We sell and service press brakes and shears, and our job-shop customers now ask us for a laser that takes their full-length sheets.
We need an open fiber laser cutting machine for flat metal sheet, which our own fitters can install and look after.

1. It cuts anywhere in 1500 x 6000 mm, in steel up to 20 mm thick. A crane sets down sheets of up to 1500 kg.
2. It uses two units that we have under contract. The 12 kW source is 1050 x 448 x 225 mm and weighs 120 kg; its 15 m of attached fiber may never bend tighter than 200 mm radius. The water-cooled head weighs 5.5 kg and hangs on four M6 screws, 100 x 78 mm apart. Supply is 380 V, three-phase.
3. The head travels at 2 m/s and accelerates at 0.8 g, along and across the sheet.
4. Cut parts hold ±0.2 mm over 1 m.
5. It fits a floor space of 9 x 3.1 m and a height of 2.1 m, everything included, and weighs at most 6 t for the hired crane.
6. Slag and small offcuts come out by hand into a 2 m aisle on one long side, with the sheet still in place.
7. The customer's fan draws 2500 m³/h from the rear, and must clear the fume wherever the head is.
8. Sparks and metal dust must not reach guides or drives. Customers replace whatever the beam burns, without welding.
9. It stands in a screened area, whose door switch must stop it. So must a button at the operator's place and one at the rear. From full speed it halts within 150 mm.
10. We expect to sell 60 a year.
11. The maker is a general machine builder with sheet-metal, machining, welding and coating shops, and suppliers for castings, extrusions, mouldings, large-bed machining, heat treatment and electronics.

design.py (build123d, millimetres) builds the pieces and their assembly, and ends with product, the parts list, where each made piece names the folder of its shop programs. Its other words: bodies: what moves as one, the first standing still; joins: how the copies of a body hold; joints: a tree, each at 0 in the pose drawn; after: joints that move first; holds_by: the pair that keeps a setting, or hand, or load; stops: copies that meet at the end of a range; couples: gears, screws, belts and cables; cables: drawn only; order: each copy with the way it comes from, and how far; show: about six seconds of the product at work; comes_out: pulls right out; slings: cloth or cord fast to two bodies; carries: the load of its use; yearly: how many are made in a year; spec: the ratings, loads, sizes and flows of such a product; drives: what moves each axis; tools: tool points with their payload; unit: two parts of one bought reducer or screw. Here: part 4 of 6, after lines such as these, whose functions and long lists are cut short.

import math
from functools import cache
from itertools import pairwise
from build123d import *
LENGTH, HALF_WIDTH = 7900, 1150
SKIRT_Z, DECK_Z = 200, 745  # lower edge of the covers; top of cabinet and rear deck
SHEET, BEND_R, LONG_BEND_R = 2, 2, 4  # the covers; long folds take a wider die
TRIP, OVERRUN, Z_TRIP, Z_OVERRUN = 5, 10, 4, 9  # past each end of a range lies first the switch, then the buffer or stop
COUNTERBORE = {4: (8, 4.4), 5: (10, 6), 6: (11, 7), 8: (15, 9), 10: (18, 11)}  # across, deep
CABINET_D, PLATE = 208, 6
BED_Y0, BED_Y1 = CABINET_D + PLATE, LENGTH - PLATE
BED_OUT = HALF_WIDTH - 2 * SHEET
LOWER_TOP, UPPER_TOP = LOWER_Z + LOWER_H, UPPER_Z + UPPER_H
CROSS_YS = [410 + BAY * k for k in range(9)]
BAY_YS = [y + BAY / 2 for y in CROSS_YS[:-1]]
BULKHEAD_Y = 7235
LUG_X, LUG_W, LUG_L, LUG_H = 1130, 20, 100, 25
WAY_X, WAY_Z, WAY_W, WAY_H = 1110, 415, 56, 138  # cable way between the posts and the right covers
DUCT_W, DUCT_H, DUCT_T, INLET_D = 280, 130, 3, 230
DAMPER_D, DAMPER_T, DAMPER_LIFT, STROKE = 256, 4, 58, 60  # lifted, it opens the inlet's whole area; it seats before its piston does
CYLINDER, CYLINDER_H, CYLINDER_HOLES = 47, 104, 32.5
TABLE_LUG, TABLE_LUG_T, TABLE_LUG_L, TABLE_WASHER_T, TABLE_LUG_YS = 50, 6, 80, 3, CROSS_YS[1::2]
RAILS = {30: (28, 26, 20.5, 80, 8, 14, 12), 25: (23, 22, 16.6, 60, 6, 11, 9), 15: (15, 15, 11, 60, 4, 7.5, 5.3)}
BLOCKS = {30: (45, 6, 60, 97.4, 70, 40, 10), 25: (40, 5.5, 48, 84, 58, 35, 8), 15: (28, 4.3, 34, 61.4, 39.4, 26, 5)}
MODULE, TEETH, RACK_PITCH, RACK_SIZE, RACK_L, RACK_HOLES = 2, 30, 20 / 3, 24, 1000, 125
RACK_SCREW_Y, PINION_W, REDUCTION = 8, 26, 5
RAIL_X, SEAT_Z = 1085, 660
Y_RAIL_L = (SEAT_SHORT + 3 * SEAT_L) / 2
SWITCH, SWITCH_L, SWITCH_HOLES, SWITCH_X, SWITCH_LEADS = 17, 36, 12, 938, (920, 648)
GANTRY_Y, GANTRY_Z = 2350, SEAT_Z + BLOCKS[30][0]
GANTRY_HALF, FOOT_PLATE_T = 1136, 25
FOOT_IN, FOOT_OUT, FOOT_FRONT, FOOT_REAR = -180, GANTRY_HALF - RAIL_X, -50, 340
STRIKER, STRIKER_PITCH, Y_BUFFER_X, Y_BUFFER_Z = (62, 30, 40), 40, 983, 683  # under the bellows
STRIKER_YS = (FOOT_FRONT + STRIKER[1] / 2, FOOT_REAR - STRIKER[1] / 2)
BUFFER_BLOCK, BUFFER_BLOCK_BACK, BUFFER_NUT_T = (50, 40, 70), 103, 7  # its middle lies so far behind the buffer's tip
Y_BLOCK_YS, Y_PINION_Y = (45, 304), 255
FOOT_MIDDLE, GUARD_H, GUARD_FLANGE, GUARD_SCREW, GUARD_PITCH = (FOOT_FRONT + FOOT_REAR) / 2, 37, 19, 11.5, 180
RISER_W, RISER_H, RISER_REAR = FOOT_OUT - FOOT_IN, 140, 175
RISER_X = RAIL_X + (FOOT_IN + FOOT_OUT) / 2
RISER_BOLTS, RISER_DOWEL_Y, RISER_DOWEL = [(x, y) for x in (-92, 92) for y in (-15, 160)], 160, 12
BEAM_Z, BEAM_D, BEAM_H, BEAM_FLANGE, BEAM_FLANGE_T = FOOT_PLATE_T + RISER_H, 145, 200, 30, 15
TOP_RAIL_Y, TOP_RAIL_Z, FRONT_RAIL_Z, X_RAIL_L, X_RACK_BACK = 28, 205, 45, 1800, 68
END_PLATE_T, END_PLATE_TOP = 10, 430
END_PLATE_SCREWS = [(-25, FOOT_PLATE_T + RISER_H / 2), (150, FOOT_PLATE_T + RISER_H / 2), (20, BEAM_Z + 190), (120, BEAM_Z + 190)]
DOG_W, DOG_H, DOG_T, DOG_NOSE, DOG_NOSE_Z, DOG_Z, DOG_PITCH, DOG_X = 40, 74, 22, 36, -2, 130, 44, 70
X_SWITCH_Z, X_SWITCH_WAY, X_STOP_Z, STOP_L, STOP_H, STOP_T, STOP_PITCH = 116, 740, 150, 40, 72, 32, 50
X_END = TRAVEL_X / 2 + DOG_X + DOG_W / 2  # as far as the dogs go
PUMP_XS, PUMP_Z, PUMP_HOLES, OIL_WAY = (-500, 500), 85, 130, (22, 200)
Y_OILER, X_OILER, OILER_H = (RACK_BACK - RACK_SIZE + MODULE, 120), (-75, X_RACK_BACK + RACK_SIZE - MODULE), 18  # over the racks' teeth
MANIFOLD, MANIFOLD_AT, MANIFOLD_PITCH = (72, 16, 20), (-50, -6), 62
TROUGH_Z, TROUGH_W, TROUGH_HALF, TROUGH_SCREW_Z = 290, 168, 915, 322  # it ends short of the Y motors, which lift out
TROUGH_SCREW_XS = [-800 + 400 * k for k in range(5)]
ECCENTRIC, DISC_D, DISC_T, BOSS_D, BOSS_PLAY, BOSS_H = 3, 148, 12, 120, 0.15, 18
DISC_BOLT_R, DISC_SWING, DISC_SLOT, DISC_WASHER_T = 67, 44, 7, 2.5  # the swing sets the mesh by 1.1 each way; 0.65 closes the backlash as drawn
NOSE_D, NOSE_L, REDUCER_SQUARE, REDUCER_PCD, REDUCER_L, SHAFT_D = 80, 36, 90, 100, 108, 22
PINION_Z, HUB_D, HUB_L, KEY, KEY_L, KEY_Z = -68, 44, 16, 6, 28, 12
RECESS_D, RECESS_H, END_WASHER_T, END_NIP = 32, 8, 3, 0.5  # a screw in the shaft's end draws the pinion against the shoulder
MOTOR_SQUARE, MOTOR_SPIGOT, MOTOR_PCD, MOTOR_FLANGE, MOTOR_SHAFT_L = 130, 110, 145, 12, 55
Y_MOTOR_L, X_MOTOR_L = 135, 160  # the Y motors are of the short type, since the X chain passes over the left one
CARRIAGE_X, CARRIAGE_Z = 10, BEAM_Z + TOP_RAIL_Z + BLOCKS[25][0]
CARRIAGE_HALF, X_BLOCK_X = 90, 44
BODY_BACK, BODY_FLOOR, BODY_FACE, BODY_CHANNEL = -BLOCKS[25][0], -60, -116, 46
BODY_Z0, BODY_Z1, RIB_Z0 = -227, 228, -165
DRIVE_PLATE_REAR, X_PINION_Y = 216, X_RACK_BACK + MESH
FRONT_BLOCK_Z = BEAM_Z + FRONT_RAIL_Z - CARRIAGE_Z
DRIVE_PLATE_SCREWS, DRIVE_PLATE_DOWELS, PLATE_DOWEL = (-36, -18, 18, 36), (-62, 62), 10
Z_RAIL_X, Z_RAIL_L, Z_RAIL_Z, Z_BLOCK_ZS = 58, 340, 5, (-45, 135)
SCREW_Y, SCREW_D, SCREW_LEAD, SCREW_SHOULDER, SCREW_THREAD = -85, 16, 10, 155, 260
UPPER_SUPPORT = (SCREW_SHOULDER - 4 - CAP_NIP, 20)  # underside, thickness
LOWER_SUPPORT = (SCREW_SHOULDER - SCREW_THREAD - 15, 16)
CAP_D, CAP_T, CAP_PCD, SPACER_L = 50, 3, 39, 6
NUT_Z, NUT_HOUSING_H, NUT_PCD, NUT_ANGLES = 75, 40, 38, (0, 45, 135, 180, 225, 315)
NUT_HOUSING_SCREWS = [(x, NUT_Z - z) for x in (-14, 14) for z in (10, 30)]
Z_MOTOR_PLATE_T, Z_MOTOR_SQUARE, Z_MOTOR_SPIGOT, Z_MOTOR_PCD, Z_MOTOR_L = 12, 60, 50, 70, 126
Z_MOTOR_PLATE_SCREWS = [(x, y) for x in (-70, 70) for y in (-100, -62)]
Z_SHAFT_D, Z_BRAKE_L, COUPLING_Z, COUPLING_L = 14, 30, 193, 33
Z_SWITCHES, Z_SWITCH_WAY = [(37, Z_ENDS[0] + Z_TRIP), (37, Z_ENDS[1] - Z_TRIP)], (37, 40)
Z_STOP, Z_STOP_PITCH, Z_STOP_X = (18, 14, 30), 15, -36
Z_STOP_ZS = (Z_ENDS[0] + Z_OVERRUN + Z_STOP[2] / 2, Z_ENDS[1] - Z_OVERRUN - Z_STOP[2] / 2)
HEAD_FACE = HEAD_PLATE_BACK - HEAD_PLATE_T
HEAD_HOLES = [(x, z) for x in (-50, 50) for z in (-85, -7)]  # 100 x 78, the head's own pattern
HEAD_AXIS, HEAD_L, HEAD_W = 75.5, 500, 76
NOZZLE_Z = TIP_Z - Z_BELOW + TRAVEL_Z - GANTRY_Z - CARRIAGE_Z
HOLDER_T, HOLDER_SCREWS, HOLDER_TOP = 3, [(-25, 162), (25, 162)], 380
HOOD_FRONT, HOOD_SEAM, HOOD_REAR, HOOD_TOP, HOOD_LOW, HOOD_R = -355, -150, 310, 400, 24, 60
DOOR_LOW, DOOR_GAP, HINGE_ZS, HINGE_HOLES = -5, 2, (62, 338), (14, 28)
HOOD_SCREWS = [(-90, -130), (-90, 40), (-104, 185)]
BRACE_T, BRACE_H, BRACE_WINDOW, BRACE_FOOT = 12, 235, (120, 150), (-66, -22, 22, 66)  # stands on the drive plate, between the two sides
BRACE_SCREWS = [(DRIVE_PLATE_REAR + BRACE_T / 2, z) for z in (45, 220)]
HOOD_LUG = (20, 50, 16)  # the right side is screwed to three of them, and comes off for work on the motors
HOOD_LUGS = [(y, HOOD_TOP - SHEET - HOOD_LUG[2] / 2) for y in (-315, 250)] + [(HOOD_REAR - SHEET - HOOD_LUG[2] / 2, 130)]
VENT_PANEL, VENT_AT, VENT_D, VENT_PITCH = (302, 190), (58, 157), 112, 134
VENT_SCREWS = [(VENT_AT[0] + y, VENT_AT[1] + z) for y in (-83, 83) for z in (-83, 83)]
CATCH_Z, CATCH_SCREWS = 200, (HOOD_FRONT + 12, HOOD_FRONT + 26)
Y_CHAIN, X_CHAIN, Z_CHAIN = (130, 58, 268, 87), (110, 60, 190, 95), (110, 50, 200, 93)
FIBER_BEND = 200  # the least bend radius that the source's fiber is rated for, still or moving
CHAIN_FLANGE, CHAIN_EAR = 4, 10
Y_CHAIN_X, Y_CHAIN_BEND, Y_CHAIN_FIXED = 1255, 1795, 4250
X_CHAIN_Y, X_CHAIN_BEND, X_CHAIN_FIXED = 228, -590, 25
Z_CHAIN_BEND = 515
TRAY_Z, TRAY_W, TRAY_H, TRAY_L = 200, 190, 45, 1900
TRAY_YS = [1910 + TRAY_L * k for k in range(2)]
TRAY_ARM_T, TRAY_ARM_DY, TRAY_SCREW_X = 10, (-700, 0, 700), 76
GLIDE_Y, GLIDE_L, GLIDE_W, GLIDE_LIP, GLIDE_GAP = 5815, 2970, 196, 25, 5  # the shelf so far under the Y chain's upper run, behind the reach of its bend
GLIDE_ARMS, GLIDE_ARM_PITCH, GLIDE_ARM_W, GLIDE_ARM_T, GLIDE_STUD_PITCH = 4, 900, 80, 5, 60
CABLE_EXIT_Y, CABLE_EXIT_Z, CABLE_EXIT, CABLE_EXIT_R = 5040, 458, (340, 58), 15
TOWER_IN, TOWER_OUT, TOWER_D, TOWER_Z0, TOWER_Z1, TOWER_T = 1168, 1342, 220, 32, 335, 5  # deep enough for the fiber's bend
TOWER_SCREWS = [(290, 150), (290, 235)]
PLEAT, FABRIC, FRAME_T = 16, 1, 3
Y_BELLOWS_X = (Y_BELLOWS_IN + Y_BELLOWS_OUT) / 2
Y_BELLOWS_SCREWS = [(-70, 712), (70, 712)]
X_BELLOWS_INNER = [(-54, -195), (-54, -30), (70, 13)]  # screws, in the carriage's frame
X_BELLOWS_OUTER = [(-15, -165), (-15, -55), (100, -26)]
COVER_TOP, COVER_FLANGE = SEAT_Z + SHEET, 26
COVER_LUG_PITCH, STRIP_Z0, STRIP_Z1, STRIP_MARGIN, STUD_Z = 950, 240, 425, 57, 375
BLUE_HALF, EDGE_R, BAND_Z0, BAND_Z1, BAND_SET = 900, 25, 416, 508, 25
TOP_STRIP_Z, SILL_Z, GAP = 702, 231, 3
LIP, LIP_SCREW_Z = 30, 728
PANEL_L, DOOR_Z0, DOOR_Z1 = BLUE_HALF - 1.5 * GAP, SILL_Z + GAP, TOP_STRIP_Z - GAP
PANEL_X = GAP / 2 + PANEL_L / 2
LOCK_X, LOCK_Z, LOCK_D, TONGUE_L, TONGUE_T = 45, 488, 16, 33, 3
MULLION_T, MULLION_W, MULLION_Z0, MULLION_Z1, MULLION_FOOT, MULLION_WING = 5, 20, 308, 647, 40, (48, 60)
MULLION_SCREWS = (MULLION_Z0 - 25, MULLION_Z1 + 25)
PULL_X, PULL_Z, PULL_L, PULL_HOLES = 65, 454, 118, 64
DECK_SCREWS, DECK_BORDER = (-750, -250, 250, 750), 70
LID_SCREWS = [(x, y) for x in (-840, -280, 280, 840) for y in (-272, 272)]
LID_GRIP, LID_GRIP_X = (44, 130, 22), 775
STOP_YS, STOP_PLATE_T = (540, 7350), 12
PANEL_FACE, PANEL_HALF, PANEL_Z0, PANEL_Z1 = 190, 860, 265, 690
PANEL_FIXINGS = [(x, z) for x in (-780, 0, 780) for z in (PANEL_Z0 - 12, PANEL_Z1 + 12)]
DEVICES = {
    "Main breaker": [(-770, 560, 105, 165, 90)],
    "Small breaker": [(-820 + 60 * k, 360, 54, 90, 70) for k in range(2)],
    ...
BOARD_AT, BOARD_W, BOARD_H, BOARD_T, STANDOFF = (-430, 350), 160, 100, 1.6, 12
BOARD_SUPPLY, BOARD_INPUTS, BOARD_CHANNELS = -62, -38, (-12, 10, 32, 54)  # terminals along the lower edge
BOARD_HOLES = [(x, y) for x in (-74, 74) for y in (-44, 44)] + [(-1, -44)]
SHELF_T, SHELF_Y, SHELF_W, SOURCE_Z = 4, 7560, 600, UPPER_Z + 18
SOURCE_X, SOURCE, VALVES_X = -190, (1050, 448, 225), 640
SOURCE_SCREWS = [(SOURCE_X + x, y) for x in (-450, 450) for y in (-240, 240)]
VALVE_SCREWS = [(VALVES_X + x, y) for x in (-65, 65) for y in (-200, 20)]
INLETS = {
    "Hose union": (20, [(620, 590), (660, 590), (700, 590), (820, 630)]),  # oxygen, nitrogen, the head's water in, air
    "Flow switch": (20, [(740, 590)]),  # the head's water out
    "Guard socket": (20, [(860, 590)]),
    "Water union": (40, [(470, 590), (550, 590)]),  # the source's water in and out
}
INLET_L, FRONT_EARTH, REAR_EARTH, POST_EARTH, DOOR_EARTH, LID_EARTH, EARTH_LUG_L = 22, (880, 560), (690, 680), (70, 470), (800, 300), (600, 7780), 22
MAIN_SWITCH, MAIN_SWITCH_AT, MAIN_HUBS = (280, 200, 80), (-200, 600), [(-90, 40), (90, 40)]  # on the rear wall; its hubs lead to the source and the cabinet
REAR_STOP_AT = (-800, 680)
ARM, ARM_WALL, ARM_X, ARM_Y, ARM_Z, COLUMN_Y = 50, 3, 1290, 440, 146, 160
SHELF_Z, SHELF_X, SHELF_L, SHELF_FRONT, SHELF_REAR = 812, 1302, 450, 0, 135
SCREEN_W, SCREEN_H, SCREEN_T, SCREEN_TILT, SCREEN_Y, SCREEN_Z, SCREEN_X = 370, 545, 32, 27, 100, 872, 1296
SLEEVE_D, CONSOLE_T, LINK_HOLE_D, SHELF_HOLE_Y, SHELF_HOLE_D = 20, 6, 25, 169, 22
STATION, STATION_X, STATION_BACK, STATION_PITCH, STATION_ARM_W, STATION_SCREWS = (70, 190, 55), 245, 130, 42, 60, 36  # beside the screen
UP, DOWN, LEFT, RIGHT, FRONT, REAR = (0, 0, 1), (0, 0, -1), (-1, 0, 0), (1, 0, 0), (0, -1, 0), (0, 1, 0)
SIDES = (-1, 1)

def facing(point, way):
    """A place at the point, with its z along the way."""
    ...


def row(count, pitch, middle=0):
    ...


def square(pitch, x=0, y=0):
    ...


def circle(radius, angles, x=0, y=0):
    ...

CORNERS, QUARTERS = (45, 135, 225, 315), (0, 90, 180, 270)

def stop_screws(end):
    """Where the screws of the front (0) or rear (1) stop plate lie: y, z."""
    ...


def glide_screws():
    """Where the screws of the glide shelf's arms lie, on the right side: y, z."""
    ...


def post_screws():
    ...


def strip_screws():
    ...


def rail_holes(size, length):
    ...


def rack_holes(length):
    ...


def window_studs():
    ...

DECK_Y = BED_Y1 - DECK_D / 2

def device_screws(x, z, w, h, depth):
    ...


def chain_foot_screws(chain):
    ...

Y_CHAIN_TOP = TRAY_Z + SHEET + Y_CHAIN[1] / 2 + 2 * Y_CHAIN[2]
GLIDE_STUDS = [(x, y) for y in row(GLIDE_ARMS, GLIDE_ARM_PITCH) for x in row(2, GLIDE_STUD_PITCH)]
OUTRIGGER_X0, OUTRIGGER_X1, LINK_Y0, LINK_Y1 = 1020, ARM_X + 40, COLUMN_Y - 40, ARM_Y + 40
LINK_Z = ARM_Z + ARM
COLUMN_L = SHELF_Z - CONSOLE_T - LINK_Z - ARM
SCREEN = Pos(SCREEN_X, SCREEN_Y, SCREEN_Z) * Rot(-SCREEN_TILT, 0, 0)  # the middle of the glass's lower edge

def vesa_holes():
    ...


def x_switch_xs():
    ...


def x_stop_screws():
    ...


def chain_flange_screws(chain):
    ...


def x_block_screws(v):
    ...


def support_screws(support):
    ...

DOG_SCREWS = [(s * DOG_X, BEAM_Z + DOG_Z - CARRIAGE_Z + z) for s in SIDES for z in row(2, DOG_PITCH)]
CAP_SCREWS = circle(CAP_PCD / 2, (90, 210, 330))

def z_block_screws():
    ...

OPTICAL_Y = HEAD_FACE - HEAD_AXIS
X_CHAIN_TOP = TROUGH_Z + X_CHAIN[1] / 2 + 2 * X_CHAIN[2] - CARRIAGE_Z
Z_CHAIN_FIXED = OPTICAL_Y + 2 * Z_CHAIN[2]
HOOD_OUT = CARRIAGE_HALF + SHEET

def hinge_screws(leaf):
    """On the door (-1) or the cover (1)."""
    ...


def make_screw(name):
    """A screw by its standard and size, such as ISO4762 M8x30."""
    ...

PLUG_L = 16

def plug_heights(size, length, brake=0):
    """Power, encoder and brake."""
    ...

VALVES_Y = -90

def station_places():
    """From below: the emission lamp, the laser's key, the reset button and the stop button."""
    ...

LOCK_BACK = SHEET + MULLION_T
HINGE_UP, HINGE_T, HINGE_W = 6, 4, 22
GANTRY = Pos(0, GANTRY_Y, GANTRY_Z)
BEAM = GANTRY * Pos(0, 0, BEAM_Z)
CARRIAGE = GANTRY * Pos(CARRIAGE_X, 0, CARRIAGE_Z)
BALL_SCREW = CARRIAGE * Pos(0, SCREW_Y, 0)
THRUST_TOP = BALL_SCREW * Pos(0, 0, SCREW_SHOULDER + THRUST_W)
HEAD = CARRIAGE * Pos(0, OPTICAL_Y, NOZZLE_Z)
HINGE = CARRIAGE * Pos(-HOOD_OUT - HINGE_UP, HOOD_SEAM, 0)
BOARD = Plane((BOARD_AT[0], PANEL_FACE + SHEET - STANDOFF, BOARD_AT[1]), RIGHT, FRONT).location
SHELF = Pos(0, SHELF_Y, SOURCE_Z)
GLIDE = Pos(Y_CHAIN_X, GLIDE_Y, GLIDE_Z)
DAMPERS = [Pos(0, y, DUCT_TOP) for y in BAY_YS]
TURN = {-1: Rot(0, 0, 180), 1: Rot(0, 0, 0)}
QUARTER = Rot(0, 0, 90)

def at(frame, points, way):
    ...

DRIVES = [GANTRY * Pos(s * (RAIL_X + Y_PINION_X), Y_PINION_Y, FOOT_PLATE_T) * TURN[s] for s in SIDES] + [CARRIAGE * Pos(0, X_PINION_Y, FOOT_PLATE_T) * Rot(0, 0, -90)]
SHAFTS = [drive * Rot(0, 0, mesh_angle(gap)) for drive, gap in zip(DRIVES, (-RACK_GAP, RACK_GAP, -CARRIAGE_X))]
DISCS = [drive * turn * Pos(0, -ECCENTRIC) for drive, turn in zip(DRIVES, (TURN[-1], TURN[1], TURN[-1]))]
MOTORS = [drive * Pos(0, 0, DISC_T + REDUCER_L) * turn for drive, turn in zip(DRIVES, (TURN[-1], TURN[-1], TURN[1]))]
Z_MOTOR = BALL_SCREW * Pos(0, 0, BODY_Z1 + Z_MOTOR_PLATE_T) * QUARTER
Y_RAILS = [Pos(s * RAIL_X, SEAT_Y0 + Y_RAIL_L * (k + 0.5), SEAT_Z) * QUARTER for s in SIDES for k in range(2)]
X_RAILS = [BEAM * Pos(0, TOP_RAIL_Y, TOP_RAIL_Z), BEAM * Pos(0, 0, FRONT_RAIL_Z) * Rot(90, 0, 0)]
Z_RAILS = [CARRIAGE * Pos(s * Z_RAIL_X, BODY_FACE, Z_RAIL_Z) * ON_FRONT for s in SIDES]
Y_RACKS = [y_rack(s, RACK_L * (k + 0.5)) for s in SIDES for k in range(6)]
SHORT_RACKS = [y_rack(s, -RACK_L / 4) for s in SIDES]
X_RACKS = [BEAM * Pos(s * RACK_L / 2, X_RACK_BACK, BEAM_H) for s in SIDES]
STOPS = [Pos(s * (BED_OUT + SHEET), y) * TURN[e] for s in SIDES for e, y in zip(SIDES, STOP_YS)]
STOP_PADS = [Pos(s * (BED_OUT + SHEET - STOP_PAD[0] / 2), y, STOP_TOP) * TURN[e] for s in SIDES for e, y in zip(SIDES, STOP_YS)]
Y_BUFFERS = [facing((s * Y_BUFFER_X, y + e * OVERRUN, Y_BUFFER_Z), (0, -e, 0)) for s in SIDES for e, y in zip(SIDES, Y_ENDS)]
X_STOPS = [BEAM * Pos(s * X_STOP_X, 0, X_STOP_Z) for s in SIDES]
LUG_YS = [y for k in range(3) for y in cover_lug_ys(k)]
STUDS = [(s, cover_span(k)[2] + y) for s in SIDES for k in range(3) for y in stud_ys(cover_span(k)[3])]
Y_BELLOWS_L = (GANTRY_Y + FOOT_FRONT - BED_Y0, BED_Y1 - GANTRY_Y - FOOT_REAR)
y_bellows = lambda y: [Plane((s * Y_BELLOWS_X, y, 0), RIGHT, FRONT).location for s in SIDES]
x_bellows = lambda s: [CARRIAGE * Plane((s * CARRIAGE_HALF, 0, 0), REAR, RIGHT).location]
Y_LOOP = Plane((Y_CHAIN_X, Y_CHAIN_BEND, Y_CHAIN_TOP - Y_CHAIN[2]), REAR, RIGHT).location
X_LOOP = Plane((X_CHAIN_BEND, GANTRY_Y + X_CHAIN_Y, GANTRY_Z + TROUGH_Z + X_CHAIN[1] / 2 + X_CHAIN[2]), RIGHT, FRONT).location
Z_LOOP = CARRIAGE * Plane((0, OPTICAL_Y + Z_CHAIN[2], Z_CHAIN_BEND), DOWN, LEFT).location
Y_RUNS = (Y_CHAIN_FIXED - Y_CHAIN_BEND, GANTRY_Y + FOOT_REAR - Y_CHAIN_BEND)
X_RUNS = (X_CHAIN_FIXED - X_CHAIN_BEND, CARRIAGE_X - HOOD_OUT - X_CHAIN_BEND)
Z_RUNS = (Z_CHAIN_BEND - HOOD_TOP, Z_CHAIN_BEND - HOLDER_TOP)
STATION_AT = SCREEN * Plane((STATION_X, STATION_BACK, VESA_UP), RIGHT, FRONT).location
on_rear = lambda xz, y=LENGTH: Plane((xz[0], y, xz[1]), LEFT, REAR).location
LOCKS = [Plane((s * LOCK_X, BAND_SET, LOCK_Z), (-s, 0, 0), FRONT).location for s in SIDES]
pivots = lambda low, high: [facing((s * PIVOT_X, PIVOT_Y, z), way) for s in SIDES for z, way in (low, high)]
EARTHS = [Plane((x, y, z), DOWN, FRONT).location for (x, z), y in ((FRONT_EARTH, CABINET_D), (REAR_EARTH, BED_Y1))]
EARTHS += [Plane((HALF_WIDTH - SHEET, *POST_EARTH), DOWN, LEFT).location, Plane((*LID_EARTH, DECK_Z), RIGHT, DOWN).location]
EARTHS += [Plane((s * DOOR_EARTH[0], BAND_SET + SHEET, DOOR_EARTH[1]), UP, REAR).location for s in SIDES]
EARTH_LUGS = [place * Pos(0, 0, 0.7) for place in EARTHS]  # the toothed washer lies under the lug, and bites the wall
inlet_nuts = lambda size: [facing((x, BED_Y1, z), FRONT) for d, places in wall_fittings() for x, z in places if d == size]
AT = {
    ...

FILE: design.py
    "Pivot pin": pivots((SILL_Z - SHEET, UP), (TOP_STRIP_Z + SHEET, DOWN)), "Pivot bush": pivots((DOOR_Z0, DOWN), (DOOR_Z1, UP)),
    "Lock barrel": LOCKS, "Lock spindle": LOCKS, "Lock tongue": LOCKS, "Barrel nut": [p * facing((0, 0, -SHEET), DOWN) for p in LOCKS],
    "Upper panel": [Pos(s * PANEL_X, 0, BAND_Z1) for s in SIDES], "Lower panel": [Pos(s * PANEL_X, 0, DOOR_Z0) for s in SIDES],
    "Rear deck": [Pos(0, DECK_Y, DECK_Z)], "Rear lid": [Pos(0, DECK_Y, DECK_Z)], "Lid grip": [Pos(s * LID_GRIP_X, DECK_Y, DECK_Z + SHEET) * TURN[s] for s in SIDES],
    "Stop plate": [STOPS[0], STOPS[3]], "Stop plate mirrored": [STOPS[1], STOPS[2]], "Stop pad": STOP_PADS,
    "Y buffer": Y_BUFFERS,
    "Buffer nut": [p * facing((0, 0, e * BUFFER_BLOCK[1] / 2 - BUFFER_BLOCK_BACK), (0, 0, e)) for p in Y_BUFFERS for e in SIDES],
    "Mounting panel": [Pos(0, 0)], "Relay board": [BOARD],
    "Standoff": [BOARD * Pos(x, y, -STANDOFF) for x, y in BOARD_HOLES],
    **{name: [Pos(x, PANEL_FACE, z) for x, z, *size in places] for name, places in DEVICES.items()},
    "Control station": [STATION_AT], "Stop button": [STATION_AT * Pos(0, station_places()[3], STATION[2]), on_rear(REAR_STOP_AT)],
    "Switch nut": [on_rear(REAR_STOP_AT, BED_Y1 - 6)], "Main switch": [on_rear(MAIN_SWITCH_AT)],
    "Laser source": [SHELF * Pos(SOURCE_X, 0, SHELF_T)], "Gas valves": [SHELF * Pos(VALVES_X, VALVES_Y, SHELF_T)],
    **{name: [facing((x, LENGTH, z), REAR) for x, z in places] for name, (d, places) in INLETS.items()},
    "Small inlet nut": inlet_nuts(20), "Large inlet nut": inlet_nuts(40), "Earth lug": EARTH_LUGS, "Earth washer": EARTHS,
    "Earth nut": [lug * Pos(0, 0, 1) for lug in EARTH_LUGS[2:]],
    "Wall grommet": [facing((s * SWITCH_LEADS[0], CABINET_D, SWITCH_LEADS[1]), FRONT) for s in SIDES], "Shelf grommet": [Pos(ARM_X, SHELF_HOLE_Y, SHELF_Z + CONSOLE_T)],
    "Tray arm": [Pos(0, y + dy) for y in TRAY_YS for dy in TRAY_ARM_DY],
    "Chain tray": [Pos(Y_CHAIN_X, TRAY_YS[0], TRAY_Z)], "Anchor tray": [Pos(Y_CHAIN_X, TRAY_YS[1], TRAY_Z)],
    "Glide arm": [Pos(0, y) for y in row(GLIDE_ARMS, GLIDE_ARM_PITCH, GLIDE_Y)], "Glide shelf": [GLIDE],
    "Glide nut": at(GLIDE, [(x, y, -GLIDE_ARM_T) for x, y in GLIDE_STUDS], DOWN),
    "Arm pad": [Pos(OUTRIGGER_X0 + 45, ARM_Y, LINK_Z)], "Outrigger": [Pos((OUTRIGGER_X0 + OUTRIGGER_X1) / 2, ARM_Y, ARM_Z + ARM / 2)],
    "Arm link": [Pos(ARM_X, (LINK_Y0 + LINK_Y1) / 2, LINK_Z + ARM / 2)], "Column": [Pos(ARM_X, COLUMN_Y, LINK_Z + ARM + COLUMN_L / 2)],
    "Arm grommet": [facing((ARM_X, COLUMN_Y, LINK_Z + ARM - ARM_WALL), DOWN)],
    "Arm sleeve": [Pos(ARM_X, ARM_Y, z + ARM_WALL) for z in (ARM_Z, LINK_Z)], "Arm nut": [facing((ARM_X, ARM_Y, ARM_Z), DOWN)],
    "Keyboard shelf": [Pos(SHELF_X, 0, SHELF_Z)], "Screen bracket": [Pos(SCREEN_X, 0, SHELF_Z)], "Station arm": [SCREEN], "Screen": [SCREEN], "Screen glass": [SCREEN],
    "Keyboard": [Pos(SHELF_X - 32, 64, SHELF_Z)], "Mouse": [Pos(SHELF_X + 180, 66, SHELF_Z)],
    # gantry
    "Y block": [Pos(s * RAIL_X, GANTRY_Y + y, SEAT_Z) * QUARTER for s in SIDES for y in Y_BLOCK_YS],
    "Foot plate left": [GANTRY * Pos(-RAIL_X, 0)], "Foot plate right": [GANTRY * Pos(RAIL_X, 0)],
    "Foot guard": [GANTRY * Pos(s * (RAIL_X + x), FOOT_MIDDLE) * TURN[s * e] for s in SIDES for e, x in zip(SIDES, (FOOT_IN, FOOT_OUT))],
    "Riser": [GANTRY * Pos(s * RISER_X, 0, FOOT_PLATE_T + RISER_H / 2) * Rot(0, 90 - 90 * s, 0) for s in SIDES],
    "Dowel": [GANTRY * Pos(s * RISER_X, RISER_DOWEL_Y, z) for s in SIDES for z in (FOOT_PLATE_T - 12, BEAM_Z - 18)], "Beam": [BEAM],
    "End plate left": [GANTRY * Pos(-GANTRY_HALF, 0)], "End plate right": [GANTRY * Pos(GANTRY_HALF, 0)],
    "Striker": [GANTRY * Pos(s * Y_BUFFER_X, y) for s in SIDES for y in STRIKER_YS],
    "Rack oiler": at(GANTRY, [(s * (RAIL_X + Y_OILER[0]), Y_OILER[1], 0) for s in SIDES], DOWN) + at(CARRIAGE, [(*X_OILER, 0)], DOWN),
    "X rail": X_RAILS, "X rack": X_RACKS, "X stop": X_STOPS,
    "X buffer": [BEAM * facing((s * (X_END + OVERRUN), -STOP_T / 2, X_STOP_Z), (-s, 0, 0)) for s in SIDES],
    "X switch": [BEAM * Plane((x, 0, X_SWITCH_Z), UP, FRONT).location for x in x_switch_xs()],
    "Oil pump": [BEAM * Pos(x, BEAM_D, PUMP_Z) for x in PUMP_XS], "Chain trough": [GANTRY], "Chain bracket": [GANTRY], "Chain hood": [GANTRY],
    "Chain hood lid": [GANTRY * Pos((TOWER_IN + TOWER_OUT) / 2, FOOT_REAR + (TOWER_D + TOWER_T) / 2, TOWER_Z1)],
    "Eccentric disc": DISCS, "Disc washer": [p * Pos(x, y, DISC_T) for p in DISCS for x, y in circle(DISC_BOLT_R, QUARTERS)], "Reducer": [p * Pos(0, 0, DISC_T) for p in DRIVES],
    "Reducer output": [p * Pos(0, 0, DISC_T) for p in SHAFTS], "Reducer input": [p * Pos(0, 0, DISC_T) for p in DRIVES],
    "Pinion": [p * Pos(0, 0, PINION_Z) for p in SHAFTS], "Key": [p * Pos(0, 0, PINION_Z + KEY_Z) for p in SHAFTS],
    "End washer": [p * facing((0, 0, PINION_Z + RECESS_H), DOWN) for p in SHAFTS],
    "Y motor": MOTORS[:2], "Y motor rotor": MOTORS[:2], "Y encoder": [motor * Pos(0, 0, Y_MOTOR_L) for motor in MOTORS[:2]],
    "X motor": MOTORS[2:], "X motor rotor": MOTORS[2:], "X encoder": [MOTORS[2] * Pos(0, 0, X_MOTOR_L)],
    # carriage and slide
    "X block": [rail * Pos(CARRIAGE_X + s * X_BLOCK_X, 0) for rail in X_RAILS for s in SIDES],
    "Carriage body": [CARRIAGE], "Drive plate": [CARRIAGE], "Dog": [CARRIAGE * Pos(s * DOG_X, BODY_BACK, BEAM_Z + DOG_Z - CARRIAGE_Z) for s in SIDES],
    "Plate dowel": at(CARRIAGE, [(x, BODY_BACK + 16, FOOT_PLATE_T / 2) for x in DRIVE_PLATE_DOWELS], FRONT), "Oil manifold": [CARRIAGE * Pos(*MANIFOLD_AT, FOOT_PLATE_T)],
    "Z rail": Z_RAILS, "Z block": [rail * Pos(z - Z_RAIL_Z, 0) for rail in Z_RAILS for z in Z_BLOCK_ZS],
    "Z switch": [CARRIAGE * Plane((x, BODY_FLOOR, z), RIGHT, FRONT).location for x, z in Z_SWITCHES], "Z stop": [CARRIAGE * Pos(Z_STOP_X, BODY_FLOOR, z) for z in Z_STOP_ZS],
    "Upper support": [BALL_SCREW * Pos(0, 0, UPPER_SUPPORT[0])], "Lower support": [BALL_SCREW * Pos(0, 0, LOWER_SUPPORT[0])],
    "Thrust bearing inner ring": [BALL_SCREW * Pos(0, 0, SCREW_SHOULDER + z) for z in (0, 8)],
    "Thrust bearing outer ring": [BALL_SCREW * Pos(0, 0, SCREW_SHOULDER + z) for z in (0, 8)],
    "Tail bearing inner ring": [BALL_SCREW * Pos(0, 0, SCREW_SHOULDER - SCREW_THREAD - 8)],
    "Tail bearing outer ring": [BALL_SCREW * Pos(0, 0, SCREW_SHOULDER - SCREW_THREAD - 8)],
    "Bearing cap": [THRUST_TOP], "Spacer": [THRUST_TOP], "Lock nut": [THRUST_TOP * Pos(0, 0, SPACER_L)],
    "Ball screw": [BALL_SCREW * Pos(0, 0, SCREW_SHOULDER)], "Ball nut": [BALL_SCREW * Pos(0, 0, NUT_Z)], "Nut housing": [BALL_SCREW * Pos(0, 0, NUT_Z)],
    "Coupling": [BALL_SCREW * Pos(0, 0, COUPLING_Z)], "Z motor plate": [CARRIAGE * Pos(0, 0, BODY_Z1)], "Z motor": [Z_MOTOR], "Z motor rotor": [Z_MOTOR],
    "Z brake": [Z_MOTOR], "Z encoder": [Z_MOTOR * Pos(0, 0, Z_MOTOR_L)],
    "Head plate": [CARRIAGE], "Chain holder": [CARRIAGE], "Cutting head": [HEAD], "Sensing cone": [HEAD], "Nozzle": [HEAD],
    "Hood side left": [CARRIAGE * Pos(SHEET / 2 - HOOD_OUT, 0)], "Hood side right": [CARRIAGE * Pos(HOOD_OUT - SHEET / 2, 0)],
    "Hood lug": [CARRIAGE * Pos(CARRIAGE_HALF - HOOD_LUG[0] / 2, y, z) * Rot(turn, 0, 0) for (y, z), turn in zip(HOOD_LUGS, (0, 0, 90))],
    "Hood spine": [CARRIAGE], "Hood brace": [CARRIAGE], "Hood door": [CARRIAGE], "Door catch": [CARRIAGE * Pos(CARRIAGE_HALF, HOOD_FRONT + SHEET, CATCH_Z)],
    "Vent panel": [CARRIAGE * Pos(s * (HOOD_OUT + SHEET / 2), *VENT_AT) for s in SIDES],
    "Hinge leaf": [HINGE * Pos(0, 0, z) for z in HINGE_ZS], "Door leaf": [HINGE * Pos(0, 0, z) for z in HINGE_ZS],
    # what folds and rolls between the links
    "Pleated bellows Y front": y_bellows(BED_Y0 + Y_BELLOWS_L[0]), "Pleated bellows Y rear": y_bellows(BED_Y1),
    "Pleated bellows X left": x_bellows(-1), "Pleated bellows X right": x_bellows(1),
    "Rolling cable chain Y": [Y_LOOP], "Rolling cable chain X": [X_LOOP], "Rolling cable chain Z": [Z_LOOP],
}


def rail_screws(rails, size, length):
    return [rail * Pos(x, 0, RAILS[size][1] - RAILS[size][6]) for rail in rails for x in rail_holes(size, length)]


def rack_screws(racks, length):
    return [rack * Pos(x, RACK_SCREW_Y, RACK_SIZE - COUNTERBORE[6][1]) for rack in racks for x in rack_holes(length)]


def switch_screws(name):
    return [switch * Pos(0, y, SWITCH - 5) for switch in AT[name] for y in row(2, SWITCH_HOLES)]


def flange_screws(loop, chain, run, side):
    return at(loop, [(run - CHAIN_FLANGE, side * chain[2], z) for z, v in chain_flange_screws(chain)], LEFT)


def foot_screws(loop, chain, run):
    return at(loop, [(run - 25, CHAIN_FLANGE - chain[2] - chain[1] / 2, z) for z in chain_foot_screws(chain)], REAR)


def y_frame_screws(y, way):
    return at(Pos(0, y), [(s * Y_BELLOWS_X + x, way[1] * FRAME_T, z) for s in SIDES for x, z in Y_BELLOWS_SCREWS], way)


def both_sides(frame, x, points, inward=False):
    return [frame * facing((s * x, y, z), (-s if inward else s, 0, 0)) for s in SIDES for y, z in points]


sunk = lambda screw: COUNTERBORE[screw][1]
FLOOR = Pos(0, 0)
# name: standard, body, places. Every screw on a moving link gets medium thread locker.
SCREWS = {
    "Cylinder screw": ("ISO4762 M6x16", "bed", [Pos(x, y, LOWER_TOP + DUCT_T) for middle in BAY_YS for x, y in square(CYLINDER_HOLES, 0, middle)]),
    "Damper screw": ("ISO4762 M8x16", None, [p * Pos(0, 0, DAMPER_T) for p in DAMPERS]),
    "Table screw": ("ISO4762 M6x16", "bed", [p * Pos(0, 0, TABLE_WASHER_T) for p in AT["Table washer"]]),
    "Y rail screw": ("ISO4762 M8x30", "bed", rail_screws(Y_RAILS, 30, Y_RAIL_L)),
    "Y rack screw": ("ISO4762 M6x35", "bed", rack_screws(Y_RACKS, RACK_L) + rack_screws(SHORT_RACKS, RACK_L / 2)),
    "Y switch screw": ("ISO4762 M3x20", "bed", switch_screws("Y switch")),
    "Strip stud": ("STUD M5x12", "bed", [facing((s * HALF_WIDTH, y, STUD_Z), (-s, 0, 0)) for s, y in STUDS]),
    "Cover screw": ("ISO7380 M5x12", "bed", [facing((s * LUG_X, y, z), way) for z, way in ((COVER_TOP, UP), (SKIRT_Z, DOWN)) for s in SIDES for y in LUG_YS]),
    "Cabinet screw": ("ISO10642 M5x12", "bed", at(FLOOR, [(x, BED_Y0, z) for x, z in post_screws() + strip_screws()], REAR)),
    "Mullion screw": ("ISO7380 M5x12", "bed", at(FLOOR, [(0, PANEL_FACE - MULLION_T, z) for z in MULLION_SCREWS], FRONT)),
    "Tongue screw": ("ISO7380 M4x6", None, [p * facing((0, 0, -LOCK_BACK - TONGUE_T), DOWN) for p in LOCKS]),
    "Pull screw": ("ISO7380 M4x10", None, at(FLOOR, [(x, BAND_SET + SHEET, PULL_Z) for x in row(2, PULL_HOLES, PULL_X)], REAR)),
    "Deck screw": ("ISO7380 M5x12", "bed", at(FLOOR, [(x, LENGTH, LIP_SCREW_Z) for x in DECK_SCREWS], REAR) + at(FLOOR, [(x, BULKHEAD_Y - SHEET, LIP_SCREW_Z - 4) for x in DECK_SCREWS], FRONT)),
    "Lid screw": ("ISO7380 M5x8", "bed", [Pos(x, DECK_Y + y, DECK_Z + SHEET) for x, y in LID_SCREWS]),
    "Stop screw": ("ISO10642 M8x25", "bed", both_sides(FLOOR, BED_OUT + SHEET + STOP_PLATE_T, stop_screws(0) + stop_screws(1))),
    "Panel screw": ("ISO7380 M5x8", "bed", at(FLOOR, [(x, CABINET_D - SHEET, z) for x, z in PANEL_FIXINGS], FRONT)),

    "Device screw": ("ISO7380 M4x8", "bed", at(FLOOR, [(x, PANEL_FACE - 3, z) for places in DEVICES.values() for place in places for x, z in device_screws(*place)], FRONT)),
    "Board screw": ("ISO4762 M3x8", "bed", [BOARD * Pos(x, y, BOARD_T) for x, y in BOARD_HOLES]),
    "Source screw": ("ISO4762 M6x12", "bed", [SHELF * Pos(x, y, SHELF_T + 4) for x, y in SOURCE_SCREWS + VALVE_SCREWS]),
    "Earth screw": ("ISO4017 M6x8", "bed", [lug * Pos(0, 0, 1) for lug in EARTH_LUGS[:2]]),
    "Earth stud": ("STUD M6x12", None, [place * Pos(0, 0, -SHEET) for place in EARTHS[2:]]),
    "Filter stud": ("STUD M5x12", "bed", [nut * Pos(0, 0, -3 - SHEET) for nut in AT["Filter nut"]]),
    "Window stud": ("STUD M5x12", "bed", at(FLOOR, [(-HALF_WIDTH, y, z) for y, z in window_studs()], RIGHT)),
    "Tray screw": ("ISO7380 M5x12", "bed", [p * Pos(x, 0, TRAY_Z + SHEET) for p in AT["Tray arm"] for x in row(2, 2 * TRAY_SCREW_X, Y_CHAIN_X)]),
    "Glide screw": ("ISO7380 M8x20", "bed", at(FLOOR, [(BED_OUT + SHEET + GLIDE_ARM_T, y, z) for y, z in glide_screws()], RIGHT)),
    "Glide stud": ("STUD M5x16", "bed", at(GLIDE, [(x, y, SHEET) for x, y in GLIDE_STUDS], DOWN)),
    "Arm bolt": ("ISO4017 M12x120", "bed", [Pos(ARM_X, ARM_Y, LINK_Z + ARM)]),
    "Screen screw": ("ISO7380 M4x12", "bed", [p * facing((0, CONSOLE_T, 0), REAR) for p in vesa_holes()]),
    "Station screw": ("ISO7380 M4x12", "bed", at(STATION_AT, [(0, y, -CONSOLE_T) for y in row(2, STATION_SCREWS)], DOWN)),
    "Y anchor screw": ("ISO7380 M5x10", "bed", foot_screws(Y_LOOP, Y_CHAIN, Y_RUNS[0])),
    "Bed bellows screw": ("ISO7380 M5x8", "bed", y_frame_screws(BED_Y0, REAR) + y_frame_screws(BED_Y1, FRONT)),
    "Riser screw": ("ISO4762 M10x35", "gantry", at(GANTRY, [(s * RISER_X + x, y, sunk(10)) for s in SIDES for x, y in RISER_BOLTS], DOWN)),
    "Striker screw": ("ISO4762 M8x45", "gantry", [s for p in AT["Striker"] for s in at(p, [(x, 0, sunk(8) - STRIKER[2]) for x in row(2, STRIKER_PITCH)], DOWN)]),
    "Guard screw": ("ISO7380 M4x10", "gantry", [s for p in AT["Foot guard"] for s in at(p, [(-GUARD_SCREW, y, -SHEET) for y in row(2, GUARD_PITCH)], DOWN)]),
    "Y block screw": ("ISO4762 M8x25", "gantry", [GANTRY * Pos(x, y, FOOT_PLATE_T - sunk(8)) for s in SIDES for v in Y_BLOCK_YS for x, y in square(BLOCKS[30][5], s * RAIL_X, v)]),
    "Beam screw": ("ISO4762 M10x35", "gantry", [BEAM * Pos(s * RISER_X + x, y, BEAM_FLANGE_T) for s in SIDES for x, y in RISER_BOLTS]),
    "X rail screw": ("ISO4762 M6x25", "gantry", rail_screws(X_RAILS, 25, X_RAIL_L)),
    "X rack screw": ("ISO4762 M6x35", "gantry", rack_screws(X_RACKS, RACK_L)),
    "X stop screw": ("ISO4762 M8x35", "gantry", at(BEAM, [(x, sunk(8) - STOP_T, z) for x, z in x_stop_screws()], FRONT)),
    "X switch screw": ("ISO4762 M3x20", "gantry", switch_screws("X switch")),
    "Pump screw": ("ISO4762 M6x16", "gantry", at(BEAM, [(x, BEAM_D + 3, PUMP_Z) for v in PUMP_XS for x in row(2, PUMP_HOLES, v)], REAR)),
    "Trough screw": ("ISO7380 M6x12", "gantry", at(GANTRY, [(x, BEAM_D + SHEET, TROUGH_SCREW_Z) for x in TROUGH_SCREW_XS], REAR)),
    "End plate screw": ("ISO10642 M6x25", "gantry", both_sides(GANTRY, GANTRY_HALF + END_PLATE_T, END_PLATE_SCREWS)),
    "Bracket screw": ("ISO7380 M6x16", "gantry", at(GANTRY, [(GANTRY_HALF + END_PLATE_T + TOWER_T, y, z) for y, z in TOWER_SCREWS], RIGHT)),
    "Y chain screw": ("ISO7380 M5x12", "gantry", flange_screws(Y_LOOP, Y_CHAIN, Y_RUNS[1], 1)),
    "X anchor screw": ("ISO7380 M5x10", "gantry", foot_screws(X_LOOP, X_CHAIN, X_RUNS[0])),
    "Foot bellows screw": ("ISO7380 M5x12", "gantry", y_frame_screws(GANTRY_Y + FOOT_FRONT, FRONT) + y_frame_screws(GANTRY_Y + FOOT_REAR, REAR)),
    "End bellows screw": ("ISO7380 M5x12", "gantry", both_sides(GANTRY * Pos(0, 0, CARRIAGE_Z), GANTRY_HALF - FRAME_T, X_BELLOWS_OUTER, inward=True)),
    "Reducer screw": ("ISO4762 M6x35", None, [s for p in DRIVES for s in at(p, [(x, y, sunk(6) - BOSS_H) for x, y in circle(REDUCER_PCD / 2, CORNERS)], DOWN)]),
    "Disc bolt": ("ISO4017 M6x30", None, [p * Pos(0, 0, DISC_WASHER_T) for p in AT["Disc washer"]]),
    "Motor screw": ("ISO4762 M8x25", None, [p * Pos(x, y, MOTOR_FLANGE) for p in MOTORS for x, y in circle(MOTOR_PCD / 2, CORNERS)]),
    "End screw": ("ISO7380 M8x20", None, [p * Pos(0, 0, END_WASHER_T) for p in AT["End washer"]]),
    "Top block screw": ("ISO4762 M6x25", "carriage", [CARRIAGE * Pos(x, y, FOOT_PLATE_T - sunk(6)) for x, y in x_block_screws(TOP_RAIL_Y)]),
    "Front block screw": ("ISO4762 M6x20", "carriage", at(CARRIAGE, [(x, BODY_FLOOR + sunk(6), z) for x, z in x_block_screws(FRONT_BLOCK_Z)], FRONT)),
    "Drive plate screw": ("ISO4762 M8x30", "carriage", at(CARRIAGE, [(x, BODY_FLOOR + sunk(8), FOOT_PLATE_T / 2) for x in DRIVE_PLATE_SCREWS], FRONT)),
    "Support screw": ("ISO4762 M6x25", "carriage", at(CARRIAGE, [(x, BODY_BACK - sunk(6), z) for x, z in support_screws(UPPER_SUPPORT) + support_screws(LOWER_SUPPORT)], REAR)),
    "Dog screw": ("ISO4762 M8x30", "carriage", at(CARRIAGE, [(x, BODY_BACK + DOG_T - sunk(8), z) for x, z in DOG_SCREWS], REAR)),
    "Manifold screw": ("ISO4762 M4x30", "carriage", [AT["Oil manifold"][0] * Pos(x, 0, MANIFOLD[2]) for x in row(2, MANIFOLD_PITCH)]),
    "Brace screw": ("ISO7380 M6x25", "carriage", at(CARRIAGE, [(x, DRIVE_PLATE_REAR + BRACE_T, FOOT_PLATE_T / 2) for x in BRACE_FOOT], REAR)),
    "Z rail screw": ("ISO4762 M4x20", "carriage", rail_screws(Z_RAILS, 15, Z_RAIL_L)),
    "Z switch screw": ("ISO4762 M3x20", "carriage", switch_screws("Z switch")),
    "Z stop screw": ("ISO4762 M5x16", "carriage", [s for p in AT["Z stop"] for s in at(p, [(0, sunk(5) - Z_STOP[1], z) for z in row(2, Z_STOP_PITCH)], FRONT)]),
    "Cap screw": ("ISO4762 M4x16", "carriage", [THRUST_TOP * Pos(x, y, CAP_T) for x, y in CAP_SCREWS]),
    "Motor plate screw": ("ISO4762 M6x25", "carriage", [CARRIAGE * Pos(x, y, BODY_Z1 + Z_MOTOR_PLATE_T) for x, y in Z_MOTOR_PLATE_SCREWS]),
    "Z motor screw": ("ISO4762 M5x16", "carriage", [Z_MOTOR * Pos(x, y, 7) for x, y in circle(Z_MOTOR_PCD / 2, CORNERS)]),
    "Hood screw": ("ISO7380 M5x12", "carriage", both_sides(CARRIAGE, HOOD_OUT, HOOD_SCREWS + BRACE_SCREWS) + at(CARRIAGE, [(HOOD_OUT, y, z) for y, z in HOOD_LUGS], RIGHT)),
    "Vent screw": ("ISO7380 M4x6", "carriage", both_sides(CARRIAGE, HOOD_OUT + SHEET, VENT_SCREWS)),
    "Hinge screw": ("ISO7380 M4x8", "carriage", at(CARRIAGE, [(-HOOD_OUT - HINGE_T, y, z) for y, z in hinge_screws(1)], LEFT)),
    "Catch screw": ("ISO7380 M4x10", "carriage", at(CARRIAGE, [(HOOD_OUT, y, CATCH_Z) for y in CATCH_SCREWS], RIGHT)),
    "X chain screw": ("ISO7380 M5x10", "carriage", flange_screws(X_LOOP, X_CHAIN, X_RUNS[1], 1)),
    "Z anchor screw": ("ISO7380 M5x10", "carriage", flange_screws(Z_LOOP, Z_CHAIN, Z_RUNS[0], -1)),
    "Carriage bellows screw": ("ISO7380 M5x12", "carriage", both_sides(CARRIAGE, CARRIAGE_HALF + FRAME_T, X_BELLOWS_INNER)),
    "Door screw": ("ISO7380 M4x8", "door", at(CARRIAGE, [(-HOOD_OUT - HINGE_T, y, z) for y, z in hinge_screws(-1)], LEFT)),
    "Ball nut screw": ("ISO4762 M5x20", "slide", [BALL_SCREW * Pos(x, y, NUT_Z + 10) for x, y in circle(NUT_PCD / 2, NUT_ANGLES)]),
    "Z block screw": ("ISO4762 M4x16", "slide", at(CARRIAGE, [(x, HEAD_FACE + sunk(4), z) for x, z in z_block_screws()], FRONT)),
    "Housing screw": ("ISO4762 M6x25", "slide", at(CARRIAGE, [(x, HEAD_FACE + sunk(6), z) for x, z in NUT_HOUSING_SCREWS], FRONT)),
    "Head screw": ("ISO4762 M6x25", "slide", at(CARRIAGE, [(x, HEAD_FACE - 12, z) for x, z in HEAD_HOLES], FRONT)),
    "Holder screw": ("ISO4762 M6x16", "slide", at(CARRIAGE, [(x, HEAD_FACE - HOLDER_T, z) for x, z in HOLDER_SCREWS], FRONT)),
    "Z chain screw": ("ISO7380 M5x10", "slide", flange_screws(Z_LOOP, Z_CHAIN, Z_RUNS[1], 1)),
}
AT |= {name: places for name, (standard, body, places) in SCREWS.items()}
# screw: thread, all that lies between its head and its clinch nut, and the sheet that each nut sits in
CLINCHED = {
    "Cabinet screw": (5, PLATE + SHEET, [f"Post {part}-{k}" for k in (1, 2) for part in ("top", "top", "base")] + ["Top strip-1", "Sill-1"] * 4),
    "Mullion screw": (5, MULLION_T + SHEET, ["Mounting panel-1"] * 2),
    "Deck screw": (5, PLATE + SHEET, ["Rear deck-1"] * 4),
    "Lid screw": (5, 2 * SHEET, ["Rear deck-1"] * 8),
    "Device screw": (4, 3 + SHEET, ["Mounting panel-1"] * len(AT["Device screw"])),
    "Source screw": (6, 4 + SHELF_T, ["Source shelf-1"] * 8),
    "Y anchor screw": (5, CHAIN_FLANGE + SHEET, ["Anchor tray-1"] * 2),
    "Y chain screw": (5, CHAIN_FLANGE + TOWER_T, ["Chain bracket-1"] * 2),
    "X anchor screw": (5, CHAIN_FLANGE + SHEET, ["Chain trough-1"] * 2),
    "X chain screw": (5, CHAIN_FLANGE + SHEET, ["Hood side left-1"] * 2),
    "Z anchor screw": (5, CHAIN_FLANGE + SHEET, ["Hood spine-1"] * 2),
    "Z chain screw": (5, CHAIN_FLANGE + HOLDER_T, ["Chain holder-1"] * 2),
    "Vent screw": (4, 2 * SHEET, ["Hood side left-1"] * 4 + ["Hood side right-1"] * 4),
    "Hinge screw": (4, HINGE_T + SHEET, ["Hood side left-1"] * 4),
    "Door screw": (4, HINGE_T + SHEET, ["Hood door-1"] * 4),
}
NUTS_IN, NUTS_ON = {}, {}  # by sheet, by body
for name, (d, grip, sheets) in CLINCHED.items():
    for place, sheet in zip(AT[name], sheets):
        nut = f"Clinch nut M{d}"
        AT.setdefault(nut, []).append(place * facing((0, 0, -grip), DOWN))
        for nuts in (NUTS_IN.setdefault(sheet, []), NUTS_ON.setdefault(SCREWS[name][1], [])):
            nuts.append(f"{nut}-{len(AT[nut])}")


def copies(name, shape):
    return [place * shape for place in AT[name]]


def screws(name):
    return copies(name, make_screw(SCREWS[name][0]))


# ---------------------------------------------------------------- cables and hoses
LANE = 12.5  # side by side in the ways and chains
Z_LANES, FIBER_Z_LANE, FIBER_Y_LANE = (-43, -35, -25, -13, 0), 42, 2  # x of the head's five lines and of the fiber in the Z chain; the fiber's lane in the Y chain
FIBER_FALL, FIBER_TOWER_LEAN, FIBER_SWING, FIBER_HOOD_LEAN, FIBER_JOG = 22, 30, 40, 5.5, 25  # degrees: through the source shelf, up the tower, into the trough, up the head cover, from lane to lane
RUBBER, ORANGE, SIGNAL, YELLOW, HOSE, OIL, EARTH = "black rubber", "#d9701e plastic", "grey plastic", "#d9b514 plastic", "#3f7fd0 plastic", "#d8cfa8 plastic", "green and yellow plastic"


def on(body, frame, *points):
    """Corners of a cable's way, tied to a body; a fourth number is the radius of that bend."""
    return [(body, (frame * Pos(*p[:3])).position, p[3] if len(p) > 3 else None) for p in points]


def bed(*points):
    return on("bed", FLOOR, *points)


def cable(d, finish, *stretches, bend=None):
    corners = [c for stretch in stretches for c in stretch]
    legs = [b[1] - a[1] for a, b in pairwise(corners)]
    ways = [leg.normalized() for leg in legs]
    halves = [0, *[math.radians(a.get_angle(b)) / 2 for a, b in pairwise(ways)], 0]
    wanted = [(radius or bend or 4.5 * d) * math.tan(half) for (body, p, radius), half in zip(corners, halves)]
    room = [1, *[min(1, leg.length / max(a + b, 1e-6)) for leg, (a, b) in zip(legs, pairwise(wanted))], 1]
    through = []
    for k, (body, p, radius) in enumerate(corners):
        before, after = ways[max(k - 1, 0)], ways[min(k, len(ways) - 1)]
        reach = wanted[k] * min(room[k], room[k + 1])
        arc = [(p, after)]
        if reach > 0.5:
            middle = p + (after - before).normalized() * reach * math.tan(halves[k] / 2)
            arc = [(p - before * reach, before), (middle, (before + after).normalized()), (p + after * reach, after)]
        for q, way in arc:
            if not through or (q - Vector(through[-1][1])).length > 1:
                through.append([body, [round(v, 2) for v in q], [round(v, 4) for v in way]])
    return {"d": d, "finish": finish, "through": through}


def terminal(name, dx=0, k=0, y=None):
    """A terminal on the underside of a unit of the panel."""
    x, z, w, h, depth = DEVICES[name][k]
    return x + dx, y or PANEL_FACE - 40, z - h / 2


def way_lane(n):
    """x and z of the n-th lane through the front wall and along the right girder."""
    return WAY_X + LANE * (n % 4 - 1.5), WAY_Z + 13 * (n // 4 - 4)


def from_panel(n, start):
    x, z = way_lane(n)
    y, low = PANEL_FACE - 60 - (x - WAY_X), z - 70
    return bed(start, (*start[:2], low), (start[0] + 80, y, low), (940, y, low), (1020, y, z), (x, y, z))


def y_chain(n, i, layer):
    """From lane n out through the side cover and round the Y chain."""
    (x, z), across, lift = way_lane(n), LANE * (i - 3.5), 13 * layer
    inside, out, turn, high = WAY_X - 30 - across, Y_CHAIN_X + across, CABLE_EXIT_Y - 40 + across, CABLE_EXIT_Z + lift
    return bed((x, CROSS_YS[5] + 120, z), (inside, turn - 160, high), (inside, turn, high), (out, turn, high), (out, CABLE_EXIT_Y - 160, high)) + y_loop(out, lift)


def y_loop(x, lift):
    r, low = Y_CHAIN[2] - lift, Y_CHAIN_TOP - 2 * Y_CHAIN[2] + lift
    return (bed((x, Y_CHAIN_FIXED + 70, low), (x, Y_CHAIN_BEND - r, low, r), (x, Y_CHAIN_BEND - r, low + 2 * r, r))
            + on("gantry", FLOOR, (x, GANTRY_Y + FOOT_REAR, low + 2 * r)))


def tower(i, layer, z):
    """Up under the chain hood and out through its notch."""
    x, y = Y_CHAIN_X + LANE * (i - 3.5), FOOT_REAR + 55 + LANE * i
    return on("gantry", GANTRY, (x, y, Y_CHAIN_TOP - GANTRY_Z - 13 * layer), (x, y, z), (GANTRY_HALF - 20, y, z))


def x_chain(j, layer):
    """Along the trough and round the X chain; it ends in the head cover's wall."""
    y, r = X_CHAIN_Y + LANE * (j - 2.5), X_CHAIN[2] - 7 * layer
    low = TROUGH_Z + X_CHAIN[1] / 2 + 7 * layer
    return (on("gantry", GANTRY, (GANTRY_HALF - 130, y + 130, low), (GANTRY_HALF - 260, y, low), (X_CHAIN_BEND - r, y, low, r), (X_CHAIN_BEND - r, y, low + 2 * r, r))
            + on("carriage", CARRIAGE, (-HOOD_OUT, y, X_CHAIN_TOP - 7 * layer)))


def to_carriage(n, i, layer, j, x_layer):
    return y_chain(n, i, layer) + tower(i, layer, TOWER_Z1 - 22 + 7 * x_layer) + x_chain(j, x_layer)


def in_hood(j, layer):
    return X_CHAIN_Y + LANE * (j - 2.5), X_CHAIN_TOP - 7 * layer


def to_head(j, port):
    """Between the X motor and the fiber, round the Z chain and down to a port of the head."""
    x, (y, z), aside = Z_LANES[j - 1], in_hood(j, -1), OPTICAL_Y + port[1]
    r, top = Z_CHAIN[2], Z_CHAIN_BEND + Z_CHAIN[2]
    down = [(x, OPTICAL_Y, HOLDER_TOP), (x, OPTICAL_Y, HOLDER_TOP - 20), (x, aside, HOLDER_TOP - 75), (port[0], aside, NOZZLE_Z + HEAD_L + 50), (port[0], aside, NOZZLE_Z + port[2])]
    return on("carriage", CARRIAGE, (x, y, z), (x, Z_CHAIN_FIXED, z + 35), (x, Z_CHAIN_FIXED, top, r), (x, OPTICAL_Y, top, r)) + on("slide", CARRIAGE, *down)


def from_rear(i, x, y):
    """Down through the source shelf, forward along the girder and out to the Y chain."""
    high, inside, out = CABLE_EXIT_Z + 13, WAY_X + LANE * (i - 5.5), Y_CHAIN_X + LANE * (i - 3.5)
    return bed((x, y, high - 70), (inside, y - 480, high - 70), (inside, y - 630, high)) + rear_exit(inside, out)


def rear_exit(inside, out):
    """Out through the side cover in the fiber's wide bends, and round the Y chain in its inner layer."""
    high = CABLE_EXIT_Z + 13
    return bed((inside, CABLE_EXIT_Y + 92, high, FIBER_BEND), (out, CABLE_EXIT_Y - 80, high, FIBER_BEND), (out, CABLE_EXIT_Y - 220, high, FIBER_BEND)) + y_loop(out, 13)


def inlet(name, k, ahead=60):
    """From a fitting of the rear wall, straight in."""
    x, z = INLETS[name][1][k]
    return [(x, LENGTH - INLET_L, z), (x, LENGTH - INLET_L - ahead, z)]


def earth_lug(k):
    return tuple((EARTH_LUGS[k] * Pos(EARTH_LUG_L, 0, 3.2)).position)


def plugs(frame, size, length, brake=0):
    return [(frame * Pos(size / 2 + PLUG_L, 0, z)).position for z in plug_heights(size, length, brake)]


def axis_cables():
    """A power and an encoder cable to each motor, and one to the Z brake."""
    found = []
    for k, (d, finish, dx) in enumerate(((11, ORANGE, -15), (7, SIGNAL, 15))):
        for side in (0, 1):
            n, plug = 2 * side + k, plugs(MOTORS[side], MOTOR_SQUARE, Y_MOTOR_L)[k] - GANTRY.position
            past = BEAM_Z + PUMP_Z + 13 * SIDES[k]  # between the pumps' tanks and the trough
            behind = [(760 + 30 * k, FOOT_REAR + 55 + LANE * n, plug.Z), (760 + 30 * k, plug.Y, plug.Z)] if side else [
                (700, FOOT_REAR + 55 + LANE * n, plug.Z), (590, plug.Y, past), (-590, plug.Y, past), (-760, plug.Y, plug.Z)]
            found.append(cable(d, finish, from_panel(n, terminal("Y drive", dx, side)), y_chain(n, n, -1), tower(n, -1, plug.Z), on("gantry", GANTRY, *behind, tuple(plug))))
        y, z = in_hood(k, 1)
        plug = plugs(MOTORS[2], MOTOR_SQUARE, X_MOTOR_L)[k] - CARRIAGE.position
        found.append(cable(d, finish, from_panel(4 + k, terminal("X drive", dx)), to_carriage(4 + k, 4 + k, -1, k, 1),
                           on("carriage", CARRIAGE, (79, y, z), (79, -12, plug.Z), (0, -12, plug.Z), tuple(plug))))
        y, z = in_hood(2 + k, 1)
        plug = plugs(Z_MOTOR, Z_MOTOR_SQUARE, Z_MOTOR_L, Z_BRAKE_L)[k] - CARRIAGE.position
        found.append(cable(min(d, 9), finish, from_panel(6 + k, terminal("Z drive", dx)), to_carriage(6 + k, 6 + k, -1, 2 + k, 1),
                           on("carriage", CARRIAGE, (78, y, z), (78, 110, plug.Z), (78, 10, plug.Z), (0, 10, plug.Z), tuple(plug))))
    (y, z), plug = in_hood(6, 1), plugs(Z_MOTOR, Z_MOTOR_SQUARE, Z_MOTOR_L, Z_BRAKE_L)[2] - CARRIAGE.position
    brake = cable(5, RUBBER, from_panel(17, board_terminal(BOARD_CHANNELS[0])), to_carriage(17, 0, 1, 6, 1),
                  on("carriage", CARRIAGE, (68, y, z), (68, 190, plug.Z), (68, 10, plug.Z), (0, 10, plug.Z), tuple(plug)))
    return [*found, brake]


def board_terminal(x):
    return BOARD_AT[0] + x, PANEL_FACE + SHEET - STANDOFF - BOARD_T - 5, BOARD_AT[1] - BOARD_H / 2
